Operators of bulk and package conveyors need a drive that fits inside the head pulley. A motor and gearbox hung beside the frame take up the walkway, need their own guards and collect dirt. We want a lagged drum motor: a conveyor drive pulley with its whole drive inside and a gripping cover outside. It drives a flat belt that is often wet and dirty, outdoors or in open sheds, two shifts a day, in either direction. The belt must stay central without side guides. The drum lies level, and its shaft ends stand still in the conveyor's brackets.

Yearly volume is 3,000 drums of this diameter, in several lengths and speeds; this brief covers one of them. It is a middle-priced product: buyers compare prices, but a stopped belt costs them more than the drum.

The maker is a medium-sized drive builder with machining, gear cutting, sheet metal, welding, winding and assembly. It has regular suppliers for castings, forgings, stampings, rubber and plastic mouldings, heat treatment, coating and catalogue parts.

| Need | Target or limit |
|---|---|
| Belt speed | 0.95 to 1.2 m/s |
| Belt pull, continuous / from rest | at least 1,200 / 2,200 N |
| Total belt tension, both strands | 10,000 N |
| Drum bearing life at that tension | at least 25,000 h |
| Face length (fixed by conveyor) | 600 mm |
| Diameter over the cover | at most 260 mm |
| Brackets (given) | 40 mm shaft ends with two flats 30 mm apart, 41.5 mm long at one end and 43.5 mm at the other; flats' shoulders 643 mm apart |
| Electrical connection, at the 41.5 mm end | within 50 mm of the shaft's end and 100 mm of the axis |
| Supply | 400 V, three-phase, 50 Hz; cable 6 to 10 mm |
| Overheating | must open the conveyor's contactor |
| Mass, ready to run | at most 75 kg |
| Surroundings | IP66/67, -25 to +40 °C |
| Overhaul | can be opened in a workshop |

The designer's answer:

**What the belt asks of the drum**

Two loads shape this product. The belt pull sets the motor and gears. The belt tension, more than eight times larger, sets the shafts, bearings and joints. I take 11,500 N for the tension, 15% above the brief.

A four-pole 1.5 kW motor turns at about 1,435 rpm and gives 1,500 / 150.3 = 10.0 N m. I choose a shell of 216 mm with 6 mm of lagging, so 228 mm overall. At 90 rpm that gives π × 0.228 × 90 / 60 = 1.07 m/s. The ratio must then be about 16. After some 4% gear loss the drum has 153 N m, which is 153 / 0.114 = 1,340 N at the belt.

**Getting sixteen to one inside a tube**

Could I leave the gears out? At the 260 mm limit the drum must turn at about 80 rpm, and a motor run straight from 50 Hz needs 76 poles for that. Even a 170 mm rotor leaves only π × 170 / 76 = 7 mm of girth for each pole, far too little for a three-phase winding in slots.

One gear stage fails too. With a 170 mm internal gear and a ratio of 16, the pinion's pitch circle is under 11 mm: five teeth of module 2. A two-stage planetary train would fit, but with three planets a stage it needs ten gears where two plain stages need four.

So I take two stages with a lay shaft 54 mm below the axis. A helical pair of 15 and 52 teeth, module 1.5, drives it. A spur pinion of 15 teeth, module 2, then drives a 69-tooth internal gear in the drum. The ratio is 52/15 × 69/15 = 15.95. Both pairs have 54 mm centres, so rotor and drum share one axis, and the leads pass above the lay shaft.

The tooth force is 153 / 0.069 = 2,220 N at the ring and 10.0 / 0.0121 = 825 N at the first stage. The three external gears are 31CrMoV9 and the ring is 42CrMo4. All are cut to size and then nitrided, which leaves the teeth true enough to need no tooth grinding.

The output pinion has to hang in front of its bearings to reach into the ring. Its 25.5 mm neck is strong enough: 2,360 N at 31 mm bends it by 45 N/mm², or 180 from rest with a notch factor of 2, against a fatigue strength of some 400. But shaft, bearings and frame all lean under load. I give both flanks a lead correction of 0.1°, or 0.04 mm over the 24 mm ring. This is an estimate for full load, to be checked by the contact pattern; at part load the contact moves toward one end of the teeth.

**A fixed beam inside a turning shell**

Front shaft, gearbox frame, motor housing, rear flange and rear shaft are joined into one stationary beam. Shell and end housings turn round it on two 40 × 80 × 18 mm bearings. With the belt central, each bearing carries 5,750 N. The rear one sits 57 mm from the middle of its bracket, so the beam sees 5,750 × 0.057 = 328 N m. At the rear shaft's 37.4 mm undercut that is 64 N/mm², and at most 70 N/mm² beside its keyway, both low for S355.

The front bearing is a roller type, because it also takes the ring gear's force. The rear one is a sealed ball bearing, as it stands above the oil. I leave 0.5 mm of end float for the hot core to grow. A core at 100 °C in a shell at 60 °C would use it all, so both must be measured before release, and a thinner shim chosen if need be.

The shell is turned from 220 × 9 mm tube. An 8 mm wall would save weight, but if it came 10% thin and 1.1 mm over diameter, its bore would be 206.7 mm and the 206 mm housing seats wouldn't clean up. The middle third is cylindrical and the ends taper to 214.5 mm, which centres the belt.

The housings are 0.1 mm tight in the shell. That isn't enough: the belt load runs round the joint once a turn and would work them outward. Welding would stop this but end any overhaul. I cut a shallow groove, 16 mm wide, for retaining compound on the dry side of each O-ring. The estimated shear is 1.2 N/mm², still to be tested.

**Motor, oil and heat**

The stator is 135 × 80 × 125 mm with 36 slots. The wire is 0.95 mm, so 3.3 A gives 4.7 A/mm². The rotor has 28 bars, skewed by one stator slot, and a 0.3 mm air gap. Its cage is 99.7% aluminium, as my ratings assume. The casting alloy A380 conducts less than half as well, so slip and cage loss would more than double. Three bimetal protectors are buried in the winding, one in each phase, and open the contactor circuit at 130 °C.

A motor in still air inside a closed drum can't shed its heat. I fill in 3.3 litres of oil, and a scoop welded in the shell lifts it over the motor. Heat then leaves through shell and belt, so the drum must not run without a belt. Two lip seals at each end, with grease between them, keep oil in and water out. The six leads leave through the hollow front shaft, past a squeezed rubber plug that keeps oil out of the terminal box.

**Making three thousand a year**

Only the shell, lagging and rear shaft change with drum length, so tooling for the rest is shared.

- The end housings and rear flange are sand-cast iron, turned and ground at their fits.
- The gearbox frame and motor housing are A356, gravity die-cast round sand cores, which form their hollows.
- The terminal box and lid are pressure die-cast A380 with drafted walls.
- The front shaft is forged, because turning its 122 mm flange from bar would waste most of the steel. The rear shaft is turned from bar.
- Laminations are stamped. The cage is die-cast straight into the rotor core.
- The lagging is vulcanised onto the shell.

Bearings, lip seals, O-rings, oil plugs, protectors, gland, terminal strip, keys, pins and screws are bought.

**Putting it together from the inside out**

The large helical wheel is laid into the gearbox frame first, and the lay shaft is pressed through it. The rotor follows, turned into mesh along its helix. The wound stator, with its housing shrunk on, slides over the rotor. The front shaft is threaded over the leads and screwed on, and the rear flange follows with its shaft already pressed in. The lead seal is tightened. The front housing, with its ring gear, slides over the front shaft. Shell, shim and rear housing follow, with compound in each joint. After curing come oil, terminal box, wiring and test.

**Check against the brief**

- Speed: met, 1.07 m/s.
- Continuous pull: 1,340 N calculated; temperature at that load to be tested.
- Starting pull: 306 / 0.114 = 2,680 N expected; to be tested.
- Belt tension: the shafts have ample margin, with 70 N/mm² in the rear one and under 60 in the front one against a yield point of about 335. The open gearbox frame and the bonded joints are in the same load path, so this is to be tested.
- Bearing life: met. The rear bearing is the shorter-lived: (32.5 / 5.75)³ = 180 million turns, or 33,000 h at 11,500 N.
- Face and brackets: met, 600 mm, with flats and shoulders as given.
- Diameter: met, 228 mm.
- Central belt: the crown is 0.75 mm a side, alike for both directions; tracking is to be tested.
- Connection: met, 41 mm beyond the shaft and within 90 mm of the axis, gland included.
- Supply and cable: met; the winding is for 400 V in star, and the gland takes 6 to 10.5 mm.
- Overheating: protectors fitted; the trip is to be tested.
- Mass: met, 67 kg with oil, estimated by pieces. The thick shell makes up 19 kg of it.
- IP66/67 and -25 to +40 °C: to be tested. Mineral oil of ISO VG 150 typically stops flowing at about -25 °C, so a grade with a lower pour point must be chosen first.
- Overhaul: provided for, at a price, and to be tested. The rear rim has two flats for a puller, but the shell's ends must be heated to about 200 °C to soften the compound, and lagging, seals and main bearings are then renewed. Heating a shut, oily drum could throw out a loosened housing or set oil and rubber alight. The overhaul instructions therefore have it drained and stripped of its lagging first, and both oil plugs left out. The puller's studs then fill both ports, so they are drilled through to keep the drum vented. The shell's ends are heated by electric bands, never by a flame.
- Cost: not costed; the pieces still have to be priced.

design.py (build123d, millimetres) builds the pieces and their assembly, and ends with product, the parts list, where each made piece names the folder of its shop programs. Part 1 of 3:

FILE: design.py
"""Lagged drum motor for a belt conveyor: 216 x 600, 1.5 kW, 1.0 m/s at the bare shell, two gear stages in an oil bath."""

import math
from functools import cache

from build123d import *


# Round pieces are built about their own Z. A name that ends in _S is a station: the distance behind the drum's front face.

# Fits
JOURNAL_FIT, ROLLER_FIT, SEAT_FIT = 0.01, 0.016, 0.02  # shafts m5, housings N7. Each ball bearing is C3, and has only its turning ring pressed
JOURNAL_PLAY = 0.015  # g6: the main bearings' inner rings stand still under a fixed load, and slide on
BEARING_PLAY, ROLLER_RIB = 0.05, 0.18  # a rib's share of a roller bearing's width
BALL_SIZE, BALL_GROOVE = 0.6, 0.2  # a ball's share of its bearing's height, and a groove's share of the ball
END_FLOAT = 0.5  # in both roller bearings, whose rollers slide: room for the hot motor and gearbox to grow
RELIEF_W, RELIEF_DEPTH, RELIEF_R = 2.5, 0.3, 0.5  # the undercut at each ground shoulder, after DIN 509 E
CENTRE_D, CENTRE_ANGLE = 6, 60  # shafts are turned and ground between centres

# Shell and lagging
FACE = 600  # over both end housings
CROWN_D, END_D = 216, 214.5  # a cylindrical middle third and two cones centre the belt
RIM = 6  # each end housing's flange, which stays bare
SHELL_L = FACE - 2 * RIM
TUBE_D, TUBE_BORE = 220, 202  # EN 10305, 220 x 9: the seats clean up with 1.1 on its diameter and 10% on its wall
SEAT_D, SEAT_L = 206, 50  # bored for the end housings
MOUTH_D, MOUTH_ANGLE = 210, 20  # a ramp that opens 1 a side wider than the O-ring stands
LAGGING_T, GROOVE_DEPTH = 6, 2.5
DIAMONDS_ROUND, DIAMONDS_ALONG = 27, 12
DIAMOND_L, DIAMOND_W, DIAMOND_DRAFT = 37, 20, 30
DIAMOND_TURN = 5.5
AXIS_HEIGHT = CROWN_D / 2 + LAGGING_T
SCOOP_L, SCOOP_FOOT, SCOOP_H, SCOOP_T = 250, 12, 10, 2

# End housings
RIM_R, RIM_BAND, FACE_SINK = 3, 8, 0.5  # the face lies a little behind a turned band
HUB_D, HUB_H, HUB_LAND_D, HUB_SLOPE, HUB_R = 100, 15.5, 58, 14, 6
HOUSING_WALL, HOUSING_DRAFT = 10, 3
SPIGOT_D, SPIGOT_END = SEAT_D + 0.1, 50  # ground, and pressed into the shell's ground seat
BOND_D, BOND_FROM_S, BOND_TO_S = SPIGOT_D - 0.2, 17, 33  # a shallow groove for retaining compound, so that the belt can't work the housing out of the shell
O_RING_BORE, O_RING_CORD, O_GROOVE_D, O_GROOVE_W, O_RING_S = 195, 4, 200, 5.4, 41  # stretched 2.6% so that it hugs its groove, and squeezed 24%
SHAFT_HOLE = 41
SEAL_OD, SEAL_W, SEAL_S = 62, 7, -10  # DIN 3760 AS, two in a row with grease between; their backs and dust lips face the weather
MAIN_BEARING = (40, 80, 18)  # ISO 15: NJ208 at the gears, 6208 at the rear
MAIN_BEARING_S, BEARING_BOSS_D = 5, 96
MAIN_SHOULDER_S = MAIN_BEARING_S + MAIN_BEARING[2]
REAR_SPIGOT_BORE, RING_LEDGE_D = 188, 147  # the ring gear stands on the ledge
PLUG_D, PLUG_PITCH, PLUG_L, PLUG_COLLAR, PLUG_COLLAR_T = 12, 1.5, 12, 17, 3  # DIN 908
PLUG_RING = (12.2, 16, 1.5)  # DIN 7603
PLUG_CIRCLE, PLUG_ANGLE, PLUG_RECESS_D, PLUG_RECESS, PLUG_BOSS_D, PLUG_BOSS_H = 156, 135, 20, 5, 32, 19
PULLER_FLATS = SEAT_D + 1  # across the rear rim: a puller's bridge stands there on the shell's end, and draws by studs in the oil ports, drilled through as vents
HOUSING_CHAMFER = 1  # on those flats and the plugs' recesses, for the hand and the powder coat

# Fixed shafts
SHAFT_D, SHAFT_FLATS, FLAT_SHOULDER = 40, 30, 21.5
FRONT_FLAT_L, REAR_FLAT_L = 41.5, 43.5
EDGE_BREAK = 0.4  # at the rear shaft's free end and the shoulders of its flats
FRONT_END_S, REAR_END_S = -FLAT_SHOULDER - FRONT_FLAT_L, FACE + FLAT_SHOULDER + REAR_FLAT_L
SHAFT_BODY_D, JOURNAL_D, JOURNAL_L = 48, SHAFT_D - JOURNAL_PLAY, MAIN_BEARING[2]
TRACK_D, LEAD_IN_L, LEAD_IN_DEPTH = SHAFT_D - 0.1, 4.5, 1.6  # h11: the bearings pass clear over the seals' tracks; a lead-in for the lips
SHAFT_FLANGE_D, SHAFT_FLANGE_T, SHAFT_FLANGE_R, PINION_GAP_D = 122, 12, 5, 48
FLANGE_CIRCLE, FLANGE_SCREW_ANGLES, DOWEL_ANGLES = 100, (-30, 40, 140, 210), (5, 175)
DOWEL_D, DOWEL_L, DOWEL_FIT = 8, 24, 0.02  # ISO 2338
DOWEL_SLOT = (DOWEL_D + 1, DOWEL_D + 0.04)  # in the flange, for the second dowel: it points at the first, so that their distance may scatter
SHIM = (40.06, 50, 1)  # DIN 988, chosen to give the end float

# Gears: 52/15 x 69/15 = 15.95, so 1,435 rpm at the rotor are 90 rpm at the drum
CENTRES, PRESSURE_ANGLE, TIP_CHAMFER = 54, 20, 0.8
BACKLASH = 0.06  # off each tooth. In place of being quenched and ground, the teeth are hobbed to size and nitrided, which leaves them true
FIRST_MODULE, HELIX, ROTOR_TEETH, WHEEL_TEETH = 1.5, 21.5, 15, 52  # right-hand pinion, left-hand wheel
SECOND_MODULE, SHIFT, PINION_TEETH, RING_TEETH = 2, 0.2, 15, 69
RING_SEAT_D, RING_FIT, RING_TIP_D, RING_W, RING_CHAMFER, RING_S = 170, 0.06, 135.5, 24, 1, 26
RING_BACKLASH = 0.14  # off each of its teeth: room for the drum's run-out, and its shift under the belt
RING_PINS, RING_PIN_CIRCLE, RING_PIN, RING_PIN_DEPTH = 3, 158, (6, 40), 12  # ISO 8752: they stand in the housing, and guide the ring before its seat grips
PINION_W, PINION_S, HOB_RUN_OUT = RING_W + 2, RING_S - 1, 18
PINION_NECK_D, PINION_NECK_R, PINION_COLLAR_D = 25.5, 2, 43
LEAD_CORRECTION = 0.1  # degrees that the overhung pinion leans under load, with its frame and bearings: both flanks fall back so much toward its bearing
WHEEL_W, WHEEL_HUB_D, WHEEL_HUB_L, WHEEL_BORE, WHEEL_FIT = 15, 48, 8, 30, 0.02
WHEEL_PILOT_D, WHEEL_PILOT_L = WHEEL_BORE - 0.03, 6  # it centres the wheel, and lets the key enter before the seat grips
WHEEL_KEY, WHEEL_KEY_DEPTH, HUB_KEYWAY, KEYWAY_R = (8, 7, 20), 4, 3.3, 0.5  # DIN 6885
SPACER_D, SPACER_L, SPACER_BORE, SPACER_NOSE_D = 36, 7, 15.25, 21
ROTOR_PINION_W, SHANK_D, SHANK_FIT, SHANK_L, SHANK_SOCKET_L = 18, 16, 0.02, 38, 41
SHANK_WAIST_D, SHANK_WAIST = 15.6, (6.5, 25)  # under the rotor's bearing, so that the shank doesn't swell its journal
STUB_D, STUB_FIT, STUB_L, STUB_HOLE_L = 12, 0.05, 14, 55  # the shank's end has a straight knurl, which cuts its own splines

# Gearbox frame, measured from its front face
GEARBOX_S = PINION_S + PINION_W + HOB_RUN_OUT
GEARBOX_L, GEARBOX_WALL, GEARBOX_DRAFT, GEARBOX_STOCK, CAST_R = 107, 8, 2, 1.5, 4
FRONT_PLATE_D, FRONT_PLATE_T, FRONT_BOSS_D = 124, 22, 85
HOOD_END_D, HOOD_EDGE = 142, 22  # the hood is open from HOOD_EDGE below the axis
RIBS, RIB_T, RIB_H, RIB_R = 3, 10, 6, 2.5  # at both sides and on top, thick enough to feed the front plate as it freezes; sizes at the front face
BACK_WALL_AT, BACK_WALL_T, BACK_BOSS_D, BACK_BOSS_END = 75, 10, 66, 101
PINION_FRONT_BEARING, PINION_REAR_BEARING = (35, 72, 17), (15, 42, 13)  # ISO 15: NJ207, 6302; each takes the thrust one way
PINION_SEAT_FIT = 0.05  # the aluminium seat grips the roller bearing up to 90 C, and takes up part of its C3 play
PINION_SEAT_L = PINION_FRONT_BEARING[2] + 0.2  # so that the front shaft's flange bears on the frame, not on the bearing
PINION_COLLAR_AT = PINION_FRONT_BEARING[2] + END_FLOAT  # so that the two bearings are never clamped against each other
PINION_REAR_BEARING_AT, ROTOR_BEARING_AT, ABUTMENT = 76, 79, 3.5
PINION_ENTRY_D, PINION_ENTRY_AT = 45, 95  # the rear seat is open from behind, for its bearing and the press's sleeves
PINION_CLIP_T, PINION_GROOVE_D, PINION_GROOVE_W = 1.75, 44.5, 1.85  # DIN 472 42 x 1.75
PINION_GROOVE_AT = PINION_REAR_BEARING_AT + PINION_REAR_BEARING[2]
LEAD_GAP_R, LEAD_GAP_CORNER = 12, (14, 30)  # the leads' opening in the front plate
PLATE_POCKET, PLATE_POCKET_DEPTH, PLATE_POCKET_AT, PLATE_POCKET_ANGLE = (34, 16), 15, (31, 3), 75  # keep its walls even
WALL_HOLE_D, WALL_HOLE_CIRCLE, WALL_HOLE_ANGLES = 16, 96, (0, 90, 180)  # for oil, and at the top for the leads
TIE_AT, TIE_HOLE_D, TIE_HOLES_APART = 48, 5, 24
FRAME_EARTH_ANGLE = 138  # on the circle of those holes, behind the back wall
FLANGE_SCREW_DEPTH, DOWEL_DEPTH = FRONT_PLATE_T + CAST_R, DOWEL_L - SHAFT_FLANGE_T + 2
WHEEL_S = GEARBOX_S + PINION_REAR_BEARING_AT - SPACER_L - WHEEL_W
ROTOR_PINION_S, WHEEL_KEY_S = WHEEL_S - 1, WHEEL_S - WHEEL_HUB_L + 1 + WHEEL_KEY[2] / 2

# Motor: four poles, 400 V in star
MOTOR_S = GEARBOX_S + GEARBOX_L
STATOR_D, STATOR_BORE, STACK_L, AIR_GAP, COIL_ROOM = 135, 80, 125, 0.3, 50
STATOR_S, MOTOR_L = MOTOR_S + COIL_ROOM, STACK_L + 2 * COIL_ROOM
SLOTS, TOOTH_W, SLOT_MOUTH, SLOT_LIP, SLOT_CENTRE = 36, 3.5, 2.2, 0.8, 54
LAMINATION_T, LINER_T, LINER_CUFF = 0.5, 0.25, 3
LINER_L, LINER_START = STACK_L + 2 * LINER_CUFF, STATOR_BORE / 2 + SLOT_LIP
WEDGE_CENTRE, WEDGE_END = 42.05, 45.3  # from the axis: the wedge's nose lies on the slot's lips, and its legs lap the liner by 3.4
MOTOR_D, STATOR_STOP_D, MOTOR_FLANGE_DRAFT = 147, 131, 5
MOTOR_SHRINK = 0.25  # the housing drops over the stator at 180 C, and is still 0.1 tight at 130 C
MOTOR_FLANGE_D, MOTOR_FLANGE_T, COVER_FLANGE_T, MOTOR_SCREW_CIRCLE, MOTOR_SCREWS = 174, 15, 10, 160, 4
MOTOR_HOLE_D, SPOT_FACE_D, SPOT_FACE_DEPTH = 6.6, 12, 1
REGISTER_D, REGISTER_L, REGISTER_PLAY = 138, 4, 0.06  # H8/h8
GEARBOX_FLANGE_AT = GEARBOX_L - COVER_FLANGE_T - SPOT_FACE_DEPTH
WINDOW_W, WINDOW_L, WINDOW_AT = 36, 24, 34
STATOR_PIN, STATOR_PIN_DEPTH = (5, 10), 4.5  # ISO 8752, tight in a hole that is drilled on into the stator's back after shrinking
STATOR_PIN_AT = COIL_ROOM + STACK_L / 2
ROTOR_D, ROTOR_BORE, ROTOR_FIT = STATOR_BORE - 2 * AIR_GAP, 30, 0.01  # k6: the ground lands of the seat only centre the core
BARS, SKEW, BAR_NECK = 28, 10, 1.2
END_PACKET, BAR_ROOT_R = 2 * LAMINATION_T, 0.5  # the outermost sheets' slot edges are coined, so that each bar runs into its ring with a fillet
BAR_TOP, BAR_FOOT = (36.5, 2.1), (26, 1.1)  # distance from the axis and radius of a bar's two round ends
END_RING_BORE, END_RING_D, END_RING_L, FINS, FIN_L, FIN_W, FIN_T, FIN_ROOT_R = 42, ROTOR_D, 7, 8, 10, 13, 4, 1
PEG_D, PEG_L = 5, 8  # between the fins, for balancing
ROTOR_FRONT_BEARING, ROTOR_REAR_BEARING = (25, 52, 15), (20, 47, 14)  # ISO 15: 6205 fixed, 6204 floating
ROTOR_COLLAR_D, ROTOR_TAIL_D = 32, 27
KNURL_W, KNURLS_APART, KNURL_DEPTH = 16, 56, 0.1  # two straight knurls between the lands rise 0.06, and drive it
SHAFT_CLIP_T, SHAFT_GROOVE_D, SHAFT_GROOVE_W = 1.2, 23.9, 1.3  # DIN 471 25 x 1.2
BORE_CLIP_T, BORE_GROOVE_D, BORE_GROOVE_W = 2, 55, 2.15  # DIN 472 52 x 2
WAVE_WASHER, WAVE_H = (39.2, 46.6, 0.6), 2.2  # 3.9 high when free: 90 N on the floating bearing
ROTOR_SHAFT_S = ROTOR_PINION_S + ROTOR_PINION_W
ROTOR_BEARING_S = GEARBOX_S + ROTOR_BEARING_AT

# Winding: one layer, in six groups of three concentric coils, whose ends lie in two tiers. Opposite groups in series make a phase
PHASES, COIL_GROUPS, FIRST_GROUP, GROUP_ARC = "UVW", 6, 75, 118
COIL_SPANS = (7, 9, 11)  # in slots
COIL_SIDES = [side * span * 180 / SLOTS for span in COIL_SPANS for side in (-1, 1)]  # degrees from the group's middle
CONDUCTORS, WIRE_D = 44, 0.95  # in each slot: 264 turns a phase, and 0.48 of the lined slot is copper
COIL_STRAIGHT, COIL_NECK, COIL_END_L, COIL_SIDE_W, COIL_SHOULDER_R, COIL_RIM_R = 5, 13, 19, 6, 15, 3
COIL_END_S, COIL_END_AT = STATOR_S - COIL_NECK - COIL_END_L, STACK_L / 2 + COIL_NECK
PAPER_T, PAPER_CORNER_R = 0.25, 5
OUTER_TIER = (53, 63)  # radii
INNER_TIER = (42.5, OUTER_TIER[0] - PAPER_T)
LACING_W, LACING_T, STITCH_ANGLE, TAIL_ANGLE = 1.2, 0.4, 20, 30  # stitches and the wire's tails lie so far to both sides of a group's middle
LEAD_D, LOOM_D = 1.6, 3.9  # one lead; four of them, or the sleeved star point
LOOMS = [LEAD_D] + [LOOM_D] * (2 * COIL_GROUPS - 1)  # at the stitches of the front coil end; the first holds lead U alone
LOOM_LIFT, TAIL_SLACK = 0.5, 0.2  # the loom lies on the stitches
PROTECTOR, PROTECTOR_R, PROTECTOR_LEADS_APART = (4, 16, 7), 1.2, 3  # one in each phase, buried along the turns of an inner group's front end, its leads folded back over it
PROTECTOR_PLAY = 0.6  # the turns are parted so much wider for it; the varnish fills the rest

# Rear flange, measured from its face on the motor housing
REAR_FLANGE_S = MOTOR_S + MOTOR_L
REAR_HUB_D, REAR_HUB_FROM, REAR_HUB_TO, REAR_BOSS_D, REAR_BOSS_L, REAR_CONE_T = 64, -10, 54, 68, 12, 10
REAR_BEARING_AT = -9
SOCKET_D, SOCKET_FIT, SOCKET_L = 38, 0.035, 44
REAR_KEY, REAR_KEY_DEPTH = (10, 8, 32), 5  # DIN 6885
REAR_SHAFT_S = REAR_FLANGE_S + REAR_HUB_TO - SOCKET_L

# Lead seal in the front shaft, measured from the shaft's end
LEAD_BORE, LEAD_MOUTH_R = 12.5, 3
GROMMET_BORE, GROMMET_L, GROMMET_FIT, GROMMET_COLLAR_D, GROMMET_COLLAR_T = 8.5, 12, 0.6, 21, 3  # in the bore's inner mouth, where it closes to 7.5
PORT_D, PORT_PITCH, PORT_DEPTH = 20, 1.5, 30  # M20 x 1.5, as is the gland's port
SEAL_POCKET_D, SEAL_POCKET_DEPTH = 18.5, 39
LEAD_SEAL_L, LEAD_SEAL_SQUEEZE = 10, 1.2
LEAD_WASHER_D, LEAD_WASHER_T, LEAD_WASHER_HOLE = SEAL_POCKET_D - 0.3, 3, 2.2
PRESSURE_NIPPLE_L, PRESSURE_NIPPLE_BORE, KEY_SLOT_W, KEY_SLOT_DEPTH = 10, 13, 3, 2.5
LEADS, LEAD_CIRCLE = 6, 9
NIPPLE_BORE, NIPPLE_L, NIPPLE_AF, NIPPLE_HEAD, NIPPLE_HOLE = 14, 18, 25, 4, 20.5
NIPPLE_NECK_D, NIPPLE_NECK_L = 17.8, 2 * PORT_PITCH
BUSH_BORE, BUSH_L, BUSH_COLLAR_D, BUSH_COLLAR_T = 12.4, 25, 18, 1
BUSH_PLAY, BUSH_BARB, BUSH_SLIT_W, BUSH_SLIT_L = 0.1, 0.4, 1.2, 10

# Terminal box, measured outward from the shaft's end, about the box's own centre
BOX_D, BOX_DEPTH, BOX_DROP = 95, 41, 14
BOX_BACK, BOX_RIM, BOX_EDGE_R, BOX_DRAFT = 2.5, 33, 2, 1
BOX_WALL, BOX_FLOOR, BOX_PAD_D, BOSS_CORE_D, BOSS_CORE_L, CORE_DRAFT = 3.5, 6, 44, 6.5, 15, 2
GASKET_T, GASKET_GAP = 1, 0.8  # on the shaft's end: free, and squeezed
LID_GASKET_T, LID_GASKET_GAP = 1.5, 1.1  # thick enough to stay squeezed where the lid bows between its screws
LID_EDGE, LID_EDGE_R, LID_WALL = 5, 2, 3
LID_SCREWS, LID_SCREW_CIRCLE, LID_SCREW_START, LID_SCREW_L = 3, 82, 30, 12
LID_SCREW_D, LID_HOLE_D, LID_TAP_DEPTH, LID_BOSS_D, LID_RECESS_D, LID_SCREW_SEAT = 4, 4.5, 11, 11, 8, 2.8
GLAND_X, GLAND_Z, GLAND_BOSS_W, GLAND_BOSS_TO, GLAND_THREAD_L = -18, 16.5, 27, 30.5, 7
GLAND_FACE, GLAND_FACE_D, GLAND_PORT_END = BOX_D / 2 - 0.6, 25, 29  # spot-faced
GLAND_AF, GLAND_NUT_AF, GLAND_H, GLAND_HEX, GLAND_NUT_AT, GLAND_NECK = 22, 20, 24, 5, 11, 17.5
GLAND_SEAL_D, GLAND_CABLE = 14, 10.5
STRIP_Y, POST_TOP, STRIP_POST_D, STRIP_TAP_DEPTH = -12, 15, 7, 7
POLES, POLE_PITCH, STRIP_W, STRIP_H, STRIP_TUBE_D, STRIP_WIRE_Z, STRIP_SCREW_Y = 5, 8, 16.5, 13, 4.4, 3.4, 4.2
STRIP_SCREWS_APART = 3 * POLE_PITCH
EARTH_POST_D, EARTH_POSTS_APART, EARTH_POST_Y = 9, 62, -4  # one for the motor's earth lead and one for the supply's
BOX_EARTHS = [(side * EARTH_POSTS_APART / 2, EARTH_POST_Y) for side in (-1, 1)]
BOX_PIN, BOX_PINS_APART, BOX_PIN_PROUD = (3, 12), 30, 4.2  # ISO 8752, in the shaft's end: they keep the box from turning
BOX_PIN_DEPTH, BOX_PIN_HOLE, BOX_PIN_SOCKET_L, BOX_PIN_DRAFT = 9, 3.6, 3.8, 3
BOX_PINS = [(0, side * BOX_PINS_APART / 2) for side in (-1, 1)]
PLATE_ARC, PLATE_W, PLATE_T, PLATE_Z, PLATE_GLUE = 120, 22, 0.6, 18.5, 0.06
PLATE_R = BOX_D / 2 + PLATE_GLUE - (GLAND_BOSS_TO - PLATE_Z) * math.tan(math.radians(BOX_DRAFT))

# Screws (thread, length, head, head height, key) and their spring washers (bore, outside, thickness)
FLANGE_SCREW, FLANGE_WASHER = (10, 35, 16, 10, 8), (10.2, 16, 2.5)  # ISO 4762, DIN 7980
MOTOR_SCREW, MOTOR_WASHER = (6, 25, 10, 6, 5), (6.1, 9.9, 1.6)
EARTH_SCREW, EARTH_WASHER = (4, 8, 8, 3.1), (4.1, 7, 1.2)  # ISO 7045, DIN 7980
STRIP_SCREW = (2.5, 12, 5, 2.1)

# Ratings at full load, warm: the cage of 99.7% aluminium slips 4.3% and loses 68 W
WATTS, VOLTS, HERTZ, AMPS, ROTOR_RPM = 1500, 400, 50, 3.3, 1435
COIL_AMPS = 0.5  # of the conveyor's contactor, through the protectors
DRUM_RPM = ROTOR_RPM * ROTOR_TEETH / WHEEL_TEETH * PINION_TEETH / RING_TEETH
ROTOR_TORQUE = WATTS / (math.pi * ROTOR_RPM / 30)
DRUM_TORQUE, BELT_TENSION, OIL_LITRES, WARM_BAR = 153, 11500, 3.3, 0.5
BELT_PULL = 1000 * DRUM_TORQUE / AXIS_HEIGHT

UP = (Align.CENTER, Align.CENTER, Align.MIN)
DOWN = (Align.CENTER, Align.CENTER, Align.MAX)


def tan(degrees):
    return math.tan(math.radians(degrees))


def polar(radius, degrees):
    return radius * math.cos(math.radians(degrees)), radius * math.sin(math.radians(degrees))


def outline(*corners, plane=Plane.XZ):
    """A closed outline, as a rule the half section (radius, z) of a round piece. A third number rounds that corner."""
    with BuildSketch(plane) as shape:
        Polygon(*[corner[:2] for corner in corners], align=None)
        for u, v, radius in (corner for corner in corners if len(corner) == 3):
            fillet(shape.vertices().sort_by_distance((u, v))[0], radius)
    return shape.sketch


def bore(diameter, start, end, at=(0, 0)):
    """Takes a round hole along Z out of the piece that is being built."""
    with Locations((*at, min(start, end))):
        Cylinder(diameter / 2, abs(end - start), align=UP, mode=Mode.SUBTRACT)


def relief(radius, shoulder, side):
    """The corners of an undercut, by rising z. side: -1 if the ground round lies before its shoulder, 1 if behind."""
    floor, ramp = radius - RELIEF_DEPTH, RELIEF_DEPTH / tan(15)
    return [(floor, shoulder, RELIEF_R), (floor, shoulder + side * (RELIEF_W - ramp)), (radius, shoulder + side * RELIEF_W)][::side]


def centre_hole(end, side):
    """The corners of a centre hole in the face at z = end. side: 1 if the shaft lies toward +Z from there, else -1."""
    return [(0, end + side * CENTRE_D / 2 / tan(CENTRE_ANGLE / 2)), (CENTRE_D / 2, end)][::side]


def crown(over):
    """The shell's crowned line, so much further out."""
    return [(END_D / 2 + over, 0), (CROWN_D / 2 + over, SHELL_L / 3), (CROWN_D / 2 + over, 2 * SHELL_L / 3), (END_D / 2 + over, SHELL_L)]


def pitch_radius(module, teeth, helix=0):
    return module * teeth / 2 / math.cos(math.radians(helix))


def tip_radius(module, teeth, helix=0, shift=0):
    return pitch_radius(module, teeth, helix) + module * (1 + shift)


def twist(teeth, width):
    """Degrees by which a first-stage gear's teeth turn over that width."""
    return math.degrees(width * tan(HELIX) / pitch_radius(FIRST_MODULE, teeth, HELIX))


def gear_outline(module, teeth, root, tip, helix=0, shift=0, backlash=BACKLASH):
    """Involute teeth in the plane square to the axis, the first one on +X."""
    pitch = pitch_radius(module, teeth, helix)
    pressure = math.atan(tan(PRESSURE_ANGLE) / math.cos(math.radians(helix)))
    base = pitch * math.cos(pressure)
    at_base = (math.pi / 2 + 2 * shift * tan(PRESSURE_ANGLE)) / teeth - backlash / 2 / pitch + math.tan(pressure) - pressure
    first, last = (math.sqrt((max(radius, base) / base) ** 2 - 1) for radius in (root, tip))
    rolls = [math.sqrt(first**2 + (last**2 - first**2) * (k / 5) ** 1.5) for k in range(6)]
    flank = [(base * math.hypot(1, roll), math.degrees(at_base - roll + math.atan(roll))) for roll in rolls]
    step, foot = 360 / teeth, flank[0][1]
    edges = []
    for middle in (k * step for k in range(teeth)):
        rising, falling = ([Vector(polar(radius, middle + side * half)) for radius, half in flank] for side in (-1, 1))
        edges += [Edge.make_spline(rising), Edge.make_three_point_arc(rising[-1], polar(tip, middle), falling[-1]), Edge.make_spline(falling)]
        edges.append(Edge.make_three_point_arc(*(polar(root, middle + turn) for turn in (foot, step / 2, step - foot))))
        if root < base:
            edges += [Edge.make_line(polar(root, middle - foot), rising[0]), Edge.make_line(falling[0], polar(root, middle + foot))]
    return Face(Wire(edges))


def twisted(face, length, degrees):
    return Solid.extrude_linear_with_rotation(face, (0, 0, 0), (0, 0, length), degrees)


def tooth_gaps(module, teeth, end, helix=0, shift=0, correction=0):
    """What the hob takes from a gear's blank, from before z = 0 to end. A negative helix is left-handed; a correction widens the gaps toward end."""
    tip, start = tip_radius(module, teeth, helix, shift), -1
    turn = math.degrees(tan(helix) / pitch_radius(module, teeth, helix))

    def section(z):
        with BuildSketch() as gaps:
            Circle(tip + 0.06 * module)
            add(gear_outline(module, teeth, tip - 2.25 * module, tip + 0.1 * module, helix, shift, BACKLASH + 2 * z * tan(correction)), mode=Mode.SUBTRACT)
        return gaps.faces().sort_by(Axis.Y)[-1]

    if helix:
        gap = twisted(section(start), end - start, turn * (end - start))
    else:
        gap = Solid.make_loft([Pos(Z=z - start) * section(z).outer_wire() for z in (start, end)], ruled=True)
    return [Pos(Z=start) * Rot(Z=turn * start + 360 * k / teeth) * gap for k in range(teeth)]


def pear(near, far, plane=Plane.XY):
    """Two circles on X, each (place, radius), and the tangents between them."""
    lean = math.degrees(math.acos((near[1] - far[1]) / (far[0] - near[0])))
    a, b, c, d = (Vector(place, 0) + Vector(polar(radius, side * lean)) for (place, radius), side in ((near, -1), (far, -1), (far, 1), (near, 1)))
    with BuildSketch(plane) as shape:
        with BuildLine():
            Line(a, b)
            ThreePointArc(b, (far[0] + far[1], 0), c)
            Line(c, d)
            ThreePointArc(d, (near[0] - near[1], 0), a)
        make_face()
    return shape.sketch


# ---- Drum


def make_shell():
    lead_in = (MOUTH_D - SEAT_D) / 2 / tan(MOUTH_ANGLE)
    seat = [(MOUTH_D / 2, 0), (SEAT_D / 2, lead_in), (SEAT_D / 2, SEAT_L), (TUBE_BORE / 2, SEAT_L + 1)]
    with BuildPart() as shell:
        revolve(outline(*crown(0), *[(r, SHELL_L - z) for r, z in seat], *seat[::-1]), Axis.Z)
    return shell.part


def make_lagging():
    """Rubber of 65 Shore A, vulcanised onto the shell. The grooves between its diamonds shed water and dirt."""
    row_pitch = SHELL_L / DIAMONDS_ALONG / 2
    with BuildPart() as skin:
        revolve(outline(*crown(LAGGING_T), *crown(LAGGING_T - GROOVE_DEPTH - 0.5)[::-1]), Axis.Z)
    with BuildPart() as diamond:
        with BuildSketch():
            Polygon((DIAMOND_W / 2, 0), (0, DIAMOND_L / 2), (-DIAMOND_W / 2, 0), (0, -DIAMOND_L / 2), align=None)
        extrude(amount=LAGGING_T, both=True)
        draft(diamond.faces().filter_by(Plane.XY, reverse=True), Plane.XY, DIAMOND_DRAFT)
    with BuildPart() as strip:  # one zigzag of diamonds from end to end
        top = Plane.YZ.offset(AXIS_HEIGHT).location
        with Locations([Rot(Z=row % 2 * 180 / DIAMONDS_ROUND) * Pos(Z=(row - 0.5) * row_pitch) * top for row in range(2 * DIAMONDS_ALONG + 2)]):
            add(diamond.part)
        add(skin.part, mode=Mode.INTERSECT)
    with BuildPart() as lagging:
        revolve(outline(*crown(LAGGING_T - GROOVE_DEPTH), *crown(0)[::-1]), Axis.Z)
        with PolarLocations(0, DIAMONDS_ROUND):
            add(strip.part)
    return lagging.part


def make_oil_scoop():
    """An angle inside the shell that lifts oil onto the motor"""
    toe, t = -SCOOP_FOOT / 2, SCOOP_T
    heel = SCOOP_FOOT / 2 + 2 * t
    with BuildPart() as scoop:
        extrude(outline((toe, 0), (heel, 0, 2 * t), (heel, SCOOP_H), (heel - t, SCOOP_H), (heel - t, t, t), (toe, t), plane=Plane.XY), SCOOP_L / 2, both=True)
        fillet(scoop.edges().filter_by(Axis.X).group_by(Axis.Y)[-1], SCOOP_H / 2)
    return scoop.part


def housing_face():
    """The cast face of an end housing, from the land round the shaft to the turned band."""
    hub, band = HUB_D / 2, END_D / 2 - RIM_BAND
    hub_edge = HUB_H - (HUB_D - HUB_LAND_D) / 2 * tan(HUB_SLOPE)
    return [(HUB_LAND_D / 2, -HUB_H, 40), (hub - hub_edge * tan(HOUSING_DRAFT), -hub_edge, HUB_R), (hub, FACE_SINK, 4), (band - 2, FACE_SINK), (band, 0)]


def housing_outside():
    """The half section that both end housings share: from the bearing boss through bores, hub, face and rim to the spigot's end."""
    seat, boss, spigot, groove = (MAIN_BEARING[1] - SEAT_FIT) / 2, BEARING_BOSS_D / 2, SPIGOT_D / 2, O_GROOVE_W / 2
    return [
        (boss + (MAIN_SHOULDER_S - HOUSING_WALL) * tan(HOUSING_DRAFT), HOUSING_WALL, 5), (boss, MAIN_SHOULDER_S),
        (seat + 0.5, MAIN_SHOULDER_S), (seat, MAIN_SHOULDER_S - 1), (seat, MAIN_BEARING_S),
        (SEAL_OD / 2 + 0.4, MAIN_BEARING_S), (SEAL_OD / 2, MAIN_BEARING_S - 1), (SEAL_OD / 2, SEAL_S),
        (SHAFT_HOLE / 2, SEAL_S), (SHAFT_HOLE / 2, 0.5 - HUB_H), (SHAFT_HOLE / 2 + 0.5, -HUB_H),
        *housing_face(), (END_D / 2, 0, RIM_R), (END_D / 2, RIM), (spigot, RIM),
        (spigot, BOND_FROM_S), (BOND_D / 2, BOND_FROM_S), (BOND_D / 2, BOND_TO_S), (spigot, BOND_TO_S),
        (spigot, O_RING_S - groove), (O_GROOVE_D / 2, O_RING_S - groove), (O_GROOVE_D / 2, O_RING_S + groove), (spigot, O_RING_S + groove),
        (spigot, SPIGOT_END - 3), (spigot - 3 * tan(15), SPIGOT_END),
    ]


def plug_bosses():
    r, floor = PLUG_BOSS_D / 2, HOUSING_WALL
    with BuildPart() as boss:
        revolve(outline((0, floor - 1), (r + 5, floor - 1), (r + 5, floor), (r + 1, floor, 3), (r, PLUG_BOSS_H, 2), (0, PLUG_BOSS_H)), Axis.Z)
    return [port * boss.part for port in PolarLocations(PLUG_CIRCLE / 2, 2, PLUG_ANGLE)]


def make_front_housing():
    seat, ledge = RING_SEAT_D / 2, RING_LEDGE_D / 2
    with BuildPart() as housing:
        revolve(outline(*housing_outside(), (seat + 0.5, SPIGOT_END), (seat, SPIGOT_END - 2), (seat, RING_S), (ledge, RING_S), (ledge - 3, HOUSING_WALL, 8)), Axis.Z)
        with PolarLocations(RING_PIN_CIRCLE / 2, RING_PINS):
            bore(RING_PIN[0], RING_S, RING_S - RING_PIN_DEPTH - 2)
    return housing.part


def make_rear_housing():
    """Like the front one outside, with the filler and drain ports and two flats for a puller"""
    inside, recess, flat, rim = REAR_SPIGOT_BORE / 2, PLUG_RECESS_D / 2, PULLER_FLATS / 2, END_D / 2 + 1
    with BuildPart() as housing:
        revolve(outline(*housing_outside(), (inside, SPIGOT_END), (inside - (SPIGOT_END - HOUSING_WALL) * tan(HOUSING_DRAFT), HOUSING_WALL, 5)), Axis.Z)
        add(plug_bosses())
        with PolarLocations(PLUG_CIRCLE / 2, 2, PLUG_ANGLE):
            bore(PLUG_D, 0, PLUG_BOSS_H)
            bore(PLUG_RECESS_D, 0, PLUG_RECESS)
            with Locations((0, 0, FACE_SINK)):
                Cone(recess + HOUSING_CHAMFER, recess, HOUSING_CHAMFER, align=UP, mode=Mode.SUBTRACT)
        for angle in (PLUG_ANGLE, PLUG_ANGLE + 180):
            beyond = outline((flat - HOUSING_CHAMFER, 0), (rim, 0), (rim, RIM), (flat, RIM), (flat, HOUSING_CHAMFER), plane=Plane.XZ.rotated((0, 0, angle)))
            extrude(beyond, rim, both=True, mode=Mode.SUBTRACT)
    return housing.part


def ring_gear_teeth():
    """The room inside the ring gear."""
    floor = pitch_radius(SECOND_MODULE, RING_TEETH) + SECOND_MODULE * (SHIFT + 1.25)
    return gear_outline(SECOND_MODULE, RING_TEETH, RING_TIP_D / 2, floor, shift=SHIFT, backlash=-RING_BACKLASH)


def make_ring_gear():
    """Internal teeth"""
    with BuildPart() as ring:
        Cylinder((RING_SEAT_D + RING_FIT) / 2, RING_W, align=UP)
        chamfer(ring.edges().filter_by(GeomType.CIRCLE), RING_CHAMFER)
        extrude(ring_gear_teeth(), RING_W, dir=(0, 0, 1), mode=Mode.SUBTRACT)
        with PolarLocations(RING_PIN_CIRCLE / 2, RING_PINS):
            bore(RING_PIN[0], 0, RING_W)
    return ring.part


# ---- Fixed shafts


def mill_flats(start, end):
    """The two flats that a conveyor's bracket takes."""
    with Locations((0, 0, (start + end) / 2)), GridLocations(SHAFT_FLATS + SHAFT_D, 0, 2, 1):
        Box(SHAFT_D, SHAFT_D, abs(end - start), mode=Mode.SUBTRACT)


def keyseat(key, floor, middle):
    """A closed keyway on the +X side of a shaft."""
    with BuildPart() as seat:
        with BuildSketch(Plane.YZ.offset(floor)), Locations((0, middle)):
            SlotOverall(key[2], key[0], rotation=90)
        extrude(amount=key[1])
        fillet(seat.faces().sort_by(Axis.X)[0].edges(), KEYWAY_R)
    return seat.part


def make_front_shaft():
    """A flanged forging; z = 0 is its outer end. The leads run through it."""
    r, journal, body, flange, lead = TRACK_D / 2, JOURNAL_D / 2, SHAFT_BODY_D / 2, SHAFT_FLANGE_D / 2, LEAD_BORE / 2
    shoulder, length = MAIN_SHOULDER_S + END_FLOAT - FRONT_END_S, GEARBOX_S - FRONT_END_S
    back = length - SHAFT_FLANGE_T
    with BuildPart() as shaft:
        revolve(outline(
            (r - LEAD_IN_DEPTH, 0), (r, LEAD_IN_L), (r, shoulder - JOURNAL_L - 1), (journal, shoulder - JOURNAL_L), *relief(journal, shoulder, -1),
            (body - 0.5, shoulder), (body, shoulder + 0.5), (body, back, SHAFT_FLANGE_R),
            (flange - 0.5, back), (flange, back + 0.5), (flange, length - 0.5), (flange - 0.5, length),
            (lead, length, LEAD_MOUTH_R), (lead, SEAL_POCKET_DEPTH), (SEAL_POCKET_D / 2, SEAL_POCKET_DEPTH),
            (SEAL_POCKET_D / 2, PORT_DEPTH), (PORT_D / 2, PORT_DEPTH), (PORT_D / 2, 0.5), (PORT_D / 2 + 0.5, 0)), Axis.Z)
        mill_flats(0, FRONT_FLAT_L)
        with Locations(BOX_PINS):
            bore(BOX_PIN[0], 0, BOX_PIN_DEPTH)
        with BuildSketch(Plane.XY.offset(back)):  # the output pinion passes here
            with Locations((0, -CENTRES - PINION_GAP_D / 2)):
                SlotCenterToCenter(PINION_GAP_D, PINION_GAP_D, rotation=90)
        extrude(amount=SHAFT_FLANGE_T, mode=Mode.SUBTRACT)
        for angle in FLANGE_SCREW_ANGLES:
            bore(1.1 * FLANGE_SCREW[0], back, length, polar(FLANGE_CIRCLE / 2, angle))
        bore(DOWEL_D, back, length, polar(FLANGE_CIRCLE / 2, DOWEL_ANGLES[0]))
        with BuildSketch(Plane.XY.offset(back)), Locations(polar(FLANGE_CIRCLE / 2, DOWEL_ANGLES[1])):
            SlotOverall(*DOWEL_SLOT)
        extrude(amount=SHAFT_FLANGE_T, mode=Mode.SUBTRACT)
    return shaft.part


def make_rear_shaft():
    """z = 0 is its inner end, which is keyed into the rear flange"""
    r, journal, body, socket = TRACK_D / 2, JOURNAL_D / 2, SHAFT_BODY_D / 2, (SOCKET_D + SOCKET_FIT) / 2
    shoulder, length = FACE - MAIN_SHOULDER_S - SHIM[2] - REAR_SHAFT_S, REAR_END_S - REAR_SHAFT_S
    journal_end, flats_at, tip = shoulder + SHIM[2] + JOURNAL_L, length - REAR_FLAT_L, r - LEAD_IN_DEPTH
    with BuildPart() as shaft:
        revolve(outline(
            *centre_hole(0, 1), (socket - 0.7, 0), (socket, 2), *relief(socket, SOCKET_L, -1), (body - 0.5, SOCKET_L), (body, SOCKET_L + 0.5),
            (body, shoulder - 0.5), (body - 0.5, shoulder), *relief(journal, shoulder, 1), (journal, journal_end), (r, journal_end + 1),
            (r, length - LEAD_IN_L), (tip, length - EDGE_BREAK), (tip - EDGE_BREAK, length), *centre_hole(length, -1)), Axis.Z)
        mill_flats(flats_at, length)
        shoulders = shaft.edges().filter_by(GeomType.CIRCLE).filter_by_position(Axis.Z, flats_at - 0.1, flats_at + 0.1)
        chamfer(shoulders + shaft.edges().filter_by(Axis.Y).group_by(Axis.Z)[-1], EDGE_BREAK)
        add(keyseat(REAR_KEY, SOCKET_D / 2 - REAR_KEY_DEPTH, SOCKET_L / 2), mode=Mode.SUBTRACT)
    return shaft.part


# ---- Gearbox


def hood_radius(z):
    """The outside of the gearbox's conical hood."""
    return FRONT_PLATE_D / 2 + (HOOD_END_D - FRONT_PLATE_D) / 2 * z / GEARBOX_FLANGE_AT


def gearbox_rib():
    """On +X; it grows higher and thicker toward the flange."""
    front, foot = -GEARBOX_STOCK, GEARBOX_FLANGE_AT + 1
    side = outline((0, front), (hood_radius(front) + RIB_H, front), (MOTOR_FLANGE_D / 2 - 2, foot), (0, foot))
    with BuildPart() as rib:
        extrude(side, RIB_T / 2, both=True)
        draft(rib.faces().filter_by(Axis.Y), Plane.XY, -GEARBOX_DRAFT)
        fillet(rib.edges().group_by(Axis.X)[-2], RIB_R)
    return rib.part


def gearbox_pocket():
    """The hollow behind the back wall, round the boss that holds the output pinion's rear bearing and the rotor's front one."""
    top = Plane.XY.offset(BACK_BOSS_END)
    with BuildPart() as pocket:
        with BuildSketch(top) as mouth:
            Circle(HOOD_END_D / 2 - GEARBOX_WALL)
            with Locations((0, -CENTRES)):
                SlotCenterToCenter(2 * CENTRES, BACK_BOSS_D, rotation=90, mode=Mode.SUBTRACT)
            fillet(mouth.vertices().group_by(Axis.Y)[0], 1.5 * CAST_R)
        extrude(amount=BACK_WALL_AT + BACK_WALL_T - BACK_BOSS_END)
        draft(pocket.faces().filter_by(Plane.XY, reverse=True), top, -GEARBOX_DRAFT)
        fillet(pocket.faces().sort_by(Axis.Z)[0].edges(), CAST_R - 1)
    return pocket.part


def gear_room(wider=0):
    """Between the front plate and the back wall, under the hood."""
    front, back = ((hood_radius(z) - GEARBOX_WALL + wider, z, CAST_R) for z in (FRONT_PLATE_T, BACK_WALL_AT))
    with BuildPart() as room:
        revolve(outline((0, FRONT_PLATE_T), front, back, (0, BACK_WALL_AT)), Axis.Z)
    return room.part


def cored_seat(bearing, mouth, shoulder, end=None):
    """The room for a bearing as it is cast, with draft and machining stock; blind, or through to end."""
    r, hole, lean = bearing[1] / 2 - GEARBOX_STOCK, bearing[1] / 2 - ABUTMENT - GEARBOX_STOCK, tan(GEARBOX_DRAFT)
    floor = shoulder - math.copysign(GEARBOX_STOCK, shoulder - mouth)
    through = [(hole, floor), (hole - abs(end - floor) * lean, end), (0, end)] if end else [(0, floor)]
    with BuildPart() as seat:
        revolve(outline((0, mouth), (r, mouth), (r - abs(floor - mouth) * lean, floor, 2), *through), Axis.Z)
    return seat.part


def gearbox_casting():
    """Two bearing walls under a ribbed hood, open below so that the wheel dips in the oil; with its machining stock."""
    s, flange_at, pinion, lean = GEARBOX_STOCK, GEARBOX_FLANGE_AT, (0, -CENTRES), tan(GEARBOX_DRAFT)
    rim, spigot, mouth, boss = MOTOR_FLANGE_D / 2 + s, REGISTER_D / 2 + s, HOOD_END_D / 2 - GEARBOX_WALL + 1.5, BACK_BOSS_D / 2 - 1
    face, end, boss_at = GEARBOX_L + s, GEARBOX_L + REGISTER_L + s, BACK_WALL_AT - CAST_R
    with BuildPart() as frame:
        revolve(outline((0, -s), (hood_radius(-s), -s), (HOOD_END_D / 2, flange_at, CAST_R), (rim + 10, flange_at), (rim + 10, end), (0, end)), Axis.Z)
        with PolarLocations(0, RIBS, 0, 180, endpoint=True):
            add(gearbox_rib())
        fillet(frame.edges(Select.NEW).filter_by(lambda edge: edge.center().Z > 0), RIB_R)
        with Locations((*pinion, boss_at)):  # round the output pinion's rear bearing
            Cone(boss - (flange_at - boss_at) * lean, boss, flange_at - boss_at, align=UP)
        fillet(frame.edges(Select.NEW).filter_by(lambda edge: edge.center().Z > BACK_WALL_AT), RIB_R)
        revolve(outline(  # the flange's rim and face, and the spigot
            (rim, boss_at), (rim + 20, boss_at), (rim + 20, end), (spigot, end), (spigot + 0.2, face, 1), (rim - (face - flange_at) * lean, face, 1), (rim, flange_at)),
            Axis.Z, mode=Mode.SUBTRACT)
        front_plate = pear((0, FRONT_PLATE_D / 2 - 6), (CENTRES, FRONT_BOSS_D / 2), Plane.XY.offset(-s).rotated((0, 0, -90)))
        extrude(front_plate, FRONT_PLATE_T + s, taper=-GEARBOX_DRAFT)
        add([gear_room(), gearbox_pocket()], mode=Mode.SUBTRACT)
        revolve(outline((0, BACK_BOSS_END), (mouth, BACK_BOSS_END, 1.5), (mouth + (end - BACK_BOSS_END) * lean, end), (0, end)), Axis.Z, mode=Mode.SUBTRACT)
        opening = outline((-2 * rim, FRONT_PLATE_T), (-HOOD_EDGE, FRONT_PLATE_T, CAST_R), (-HOOD_EDGE, BACK_WALL_AT, CAST_R), (-2 * rim, BACK_WALL_AT), plane=Plane.YZ)
        extrude(opening, rim, both=True, mode=Mode.SUBTRACT)
        with BuildSketch(Plane.XY.offset(-s)):
            Polygon((0, 0), LEAD_GAP_CORNER, (-LEAD_GAP_CORNER[0], LEAD_GAP_CORNER[1]), align=None)
            offset(amount=LEAD_GAP_R)
        extrude(amount=FRONT_PLATE_T + s, taper=GEARBOX_DRAFT, mode=Mode.SUBTRACT)
        with BuildSketch(Plane.XY.offset(-s)):
            with Locations(Location(PLATE_POCKET_AT, PLATE_POCKET_ANGLE)):
                SlotOverall(*PLATE_POCKET)
            mirror(about=Plane.YZ)
        extrude(amount=PLATE_POCKET_DEPTH + s, taper=2 * GEARBOX_DRAFT, mode=Mode.SUBTRACT)
        fillet(frame.edges(Select.LAST).group_by(Axis.Z)[-1], CAST_R)
        with Locations(pinion):
            add(cored_seat(PINION_FRONT_BEARING, -s, PINION_FRONT_BEARING[2], FRONT_PLATE_T), mode=Mode.SUBTRACT)
            add(cored_seat(PINION_REAR_BEARING, BACK_WALL_AT, GEARBOX_FLANGE_AT), mode=Mode.SUBTRACT)
        add(cored_seat(ROTOR_FRONT_BEARING, BACK_BOSS_END, ROTOR_BEARING_AT, BACK_WALL_AT), mode=Mode.SUBTRACT)
        with Locations([(*polar(WALL_HOLE_CIRCLE / 2, angle), BACK_WALL_AT) for angle in WALL_HOLE_ANGLES]):
            Cone(WALL_HOLE_D / 2 - BACK_WALL_T * lean, WALL_HOLE_D / 2, BACK_WALL_T, align=UP, mode=Mode.SUBTRACT)
    return frame.part


def bearing_seat(bearing, fit, mouth, shoulder, end):
    """The room for a bearing, with a lead-in and a shoulder for its outer ring."""
    r, abutment, lead_in = (bearing[1] - fit) / 2, bearing[1] / 2 - ABUTMENT, math.copysign(0.5, end - mouth)
    with BuildPart() as seat:
        revolve(outline((0, mouth), (r + 0.5, mouth), (r, mouth + lead_in), (r, shoulder), (abutment, shoulder), (abutment, end), (0, end)), Axis.Z)
    return seat.part

def make_gearbox_frame():
    flange, register, end = MOTOR_FLANGE_D / 2, (REGISTER_D - REGISTER_PLAY) / 2, GEARBOX_L + REGISTER_L
    rear_seat, groove_at, wall_end = PINION_REAR_BEARING[1] / 2, ROTOR_BEARING_AT + ROTOR_FRONT_BEARING[2], BACK_WALL_AT + BACK_WALL_T
    with BuildPart() as frame:
        add(gearbox_casting())
        revolve(outline(  # both faces, the rim and the spigot
            (0, 0), (2 * flange, 0), (2 * flange, wall_end), (flange, wall_end), (flange, GEARBOX_L - 0.5), (flange - 0.5, GEARBOX_L), (register, GEARBOX_L),
            (register, end - 0.5), (register - 0.5, end), (0, end)), Axis.Z, mode=Mode.INTERSECT)
        with Locations((0, -CENTRES)):
            add(bearing_seat(PINION_FRONT_BEARING, PINION_SEAT_FIT, 0, PINION_SEAT_L, FRONT_PLATE_T), mode=Mode.SUBTRACT)
            bore(2 * rear_seat, BACK_WALL_AT, PINION_ENTRY_AT)
            bore(PINION_GROOVE_D, PINION_GROOVE_AT, PINION_GROOVE_AT + PINION_GROOVE_W)
            bore(PINION_ENTRY_D, PINION_ENTRY_AT, end)
            with Locations((0, 0, PINION_ENTRY_AT)):
                Cone(rear_seat, rear_seat + 0.5, 0.5, align=DOWN, mode=Mode.SUBTRACT)
        add(bearing_seat(ROTOR_FRONT_BEARING, 0, BACK_BOSS_END, ROTOR_BEARING_AT, BACK_WALL_AT), mode=Mode.SUBTRACT)
        bore(BORE_GROOVE_D, groove_at, groove_at + BORE_GROOVE_W)
        for angle in FLANGE_SCREW_ANGLES:
            bore(FLANGE_SCREW[0], 0, FLANGE_SCREW_DEPTH, polar(FLANGE_CIRCLE / 2, angle))
        for angle in DOWEL_ANGLES:
            bore(DOWEL_D - DOWEL_FIT, 0, DOWEL_DEPTH, polar(FLANGE_CIRCLE / 2, angle))
        with PolarLocations(MOTOR_SCREW_CIRCLE / 2, MOTOR_SCREWS, 45):
            bore(MOTOR_HOLE_D, wall_end, GEARBOX_L)
            bore(SPOT_FACE_D, wall_end, GEARBOX_L - COVER_FLANGE_T)
        bore(EARTH_SCREW[0], BACK_WALL_AT, wall_end, polar(WALL_HOLE_CIRCLE / 2, FRAME_EARTH_ANGLE))
        with BuildSketch(Plane.XZ):  # a cable tie through these holds the leads under the top rib
            with Locations((0, TIE_AT)), GridLocations(TIE_HOLES_APART, 0, 2, 1):
                Circle(TIE_HOLE_D / 2)
        extrude(amount=-flange, mode=Mode.SUBTRACT)
    return frame.part


def output_pinion_blank():
    front, rear = (PINION_FRONT_BEARING[0] + ROLLER_FIT) / 2, (PINION_REAR_BEARING[0] + JOURNAL_FIT) / 2
    tip, neck, collar, seat = tip_radius(SECOND_MODULE, PINION_TEETH, shift=SHIFT), PINION_NECK_D / 2, PINION_COLLAR_D / 2, (WHEEL_BORE + WHEEL_FIT) / 2
    journal_at, pilot = GEARBOX_S - PINION_S, WHEEL_PILOT_D / 2
    collar_at, seat_at, seat_end = journal_at + PINION_COLLAR_AT, WHEEL_S - WHEEL_HUB_L - PINION_S, WHEEL_S + WHEEL_W - 0.5 - PINION_S
    length = journal_at + PINION_GROOVE_AT
    with BuildPart() as blank:
        revolve(outline(
            *centre_hole(0, 1), (tip - TIP_CHAMFER, 0), (tip, TIP_CHAMFER), (tip, PINION_W), (neck, PINION_W, PINION_NECK_R), (neck, journal_at, PINION_NECK_R),
            (front - 0.5, journal_at), (front, journal_at + 1), *relief(front, collar_at, -1), (collar, collar_at), (collar, seat_at), *relief(seat, seat_at, 1),
            (seat, seat_end - WHEEL_PILOT_L - 1), (pilot, seat_end - WHEEL_PILOT_L), (pilot, seat_end - 1), (pilot - 0.5, seat_end),
            *relief(rear, seat_end, 1), (rear, length - 1), (rear - 0.5, length), *centre_hole(length, -1)), Axis.Z)
    return blank.part


def make_output_pinion():
    """The spur pinion, cut on its shaft; z = 0 is the toothed end."""
    with BuildPart() as pinion:
        add(output_pinion_blank())
        add(tooth_gaps(SECOND_MODULE, PINION_TEETH, PINION_W + PINION_NECK_R, shift=SHIFT, correction=LEAD_CORRECTION), mode=Mode.SUBTRACT)
        add(keyseat(WHEEL_KEY, WHEEL_BORE / 2 - WHEEL_KEY_DEPTH, WHEEL_KEY_S - PINION_S), mode=Mode.SUBTRACT)
    return pinion.part


def input_wheel_blank():
    r, hub, tip = WHEEL_BORE / 2, WHEEL_HUB_D / 2, tip_radius(FIRST_MODULE, WHEEL_TEETH, HELIX)
    with BuildPart() as blank:
        revolve(outline(
            (r + 1, -WHEEL_HUB_L), (hub - 1, -WHEEL_HUB_L), (hub, 1 - WHEEL_HUB_L), (hub, 0, 2), (tip - TIP_CHAMFER, 0), (tip, TIP_CHAMFER),
            (tip, WHEEL_W - TIP_CHAMFER), (tip - TIP_CHAMFER, WHEEL_W), (r + 0.5, WHEEL_W), (r, WHEEL_W - 0.5), (r, 1 - WHEEL_HUB_L)), Axis.Z)
    return blank.part


def make_input_wheel():
    """z = 0 is the rim's face on the side of the hub."""
    with BuildPart() as wheel:
        add(input_wheel_blank())
        add(tooth_gaps(FIRST_MODULE, WHEEL_TEETH, WHEEL_W + 1, -HELIX), mode=Mode.SUBTRACT)
        with BuildSketch():
            RectangleRounded(WHEEL_BORE / 2 + HUB_KEYWAY, WHEEL_KEY[0], KEYWAY_R, align=(Align.MIN, Align.CENTER))
        extrude(amount=WHEEL_W, both=True, mode=Mode.SUBTRACT)
    return wheel.part


def make_wheel_spacer():
    """Between the wheel and the inner ring of the bearing behind it."""
    r, face, nose = SPACER_BORE / 2, SPACER_D / 2, SPACER_NOSE_D / 2
    with BuildPart() as spacer:
        revolve(outline((r + 0.5, 0), (face, 0), (face, 3), (nose, SPACER_L - 1), (nose, SPACER_L), (r, SPACER_L), (r, 0.5)), Axis.Z)
    return spacer.part


def rotor_pinion_blank():
    r, tip, end = (SHANK_D + SHANK_FIT) / 2, tip_radius(FIRST_MODULE, ROTOR_TEETH, HELIX), ROTOR_PINION_W + SHANK_L
    waist, stub, length = SHANK_WAIST_D / 2, (STUB_D + STUB_FIT) / 2, end + STUB_L
    waist_at, waist_end = (ROTOR_PINION_W + z for z in SHANK_WAIST)
    with BuildPart() as blank:
        revolve(outline(
            *centre_hole(0, 1), (tip - TIP_CHAMFER, 0), (tip, TIP_CHAMFER), (tip, ROTOR_PINION_W - TIP_CHAMFER), (tip - TIP_CHAMFER, ROTOR_PINION_W),
            *relief(r, ROTOR_PINION_W, 1), (r, waist_at), (waist, waist_at + 1), (waist, waist_end - 1), (r, waist_end), (r, end - 1.5), (r - 0.5, end),
            (stub, end, RELIEF_R), (stub, length - 1), (stub - 0.5, length), *centre_hole(length, -1)), Axis.Z)
    return blank.part


def make_rotor_pinion():
    """Its shank is pressed into the rotor shaft: two lands centre it, and a knurl drives it. z = 0 is the toothed end."""
    with BuildPart() as pinion:
        add(rotor_pinion_blank())
        add(tooth_gaps(FIRST_MODULE, ROTOR_TEETH, ROTOR_PINION_W + 1, HELIX), mode=Mode.SUBTRACT)
    return pinion.part


# ---- Motor


def motor_housing_waist():
    """The cast outside between the backs of the two flanges."""
    r, flange = MOTOR_D / 2, MOTOR_FLANGE_D / 2
    root = MOTOR_FLANGE_T + (flange - r) * tan(MOTOR_FLANGE_DRAFT)
    return [(flange, MOTOR_FLANGE_T), (r, root, 3), (r, MOTOR_L - root, 3), (flange, MOTOR_L - MOTOR_FLANGE_T)]


def motor_windows():
    """Oil reaches the coil ends through these, above and below."""
    with BuildPart() as windows:
        with BuildSketch(Plane.XZ.offset(MOTOR_D / 2 + 1)), Locations((0, WINDOW_AT), (0, MOTOR_L - WINDOW_AT)):
            RectangleRounded(WINDOW_W, WINDOW_L, 5)
        extrude(amount=-WINDOW_L, taper=GEARBOX_DRAFT)
        mirror(about=Plane.XZ)
    return windows.part
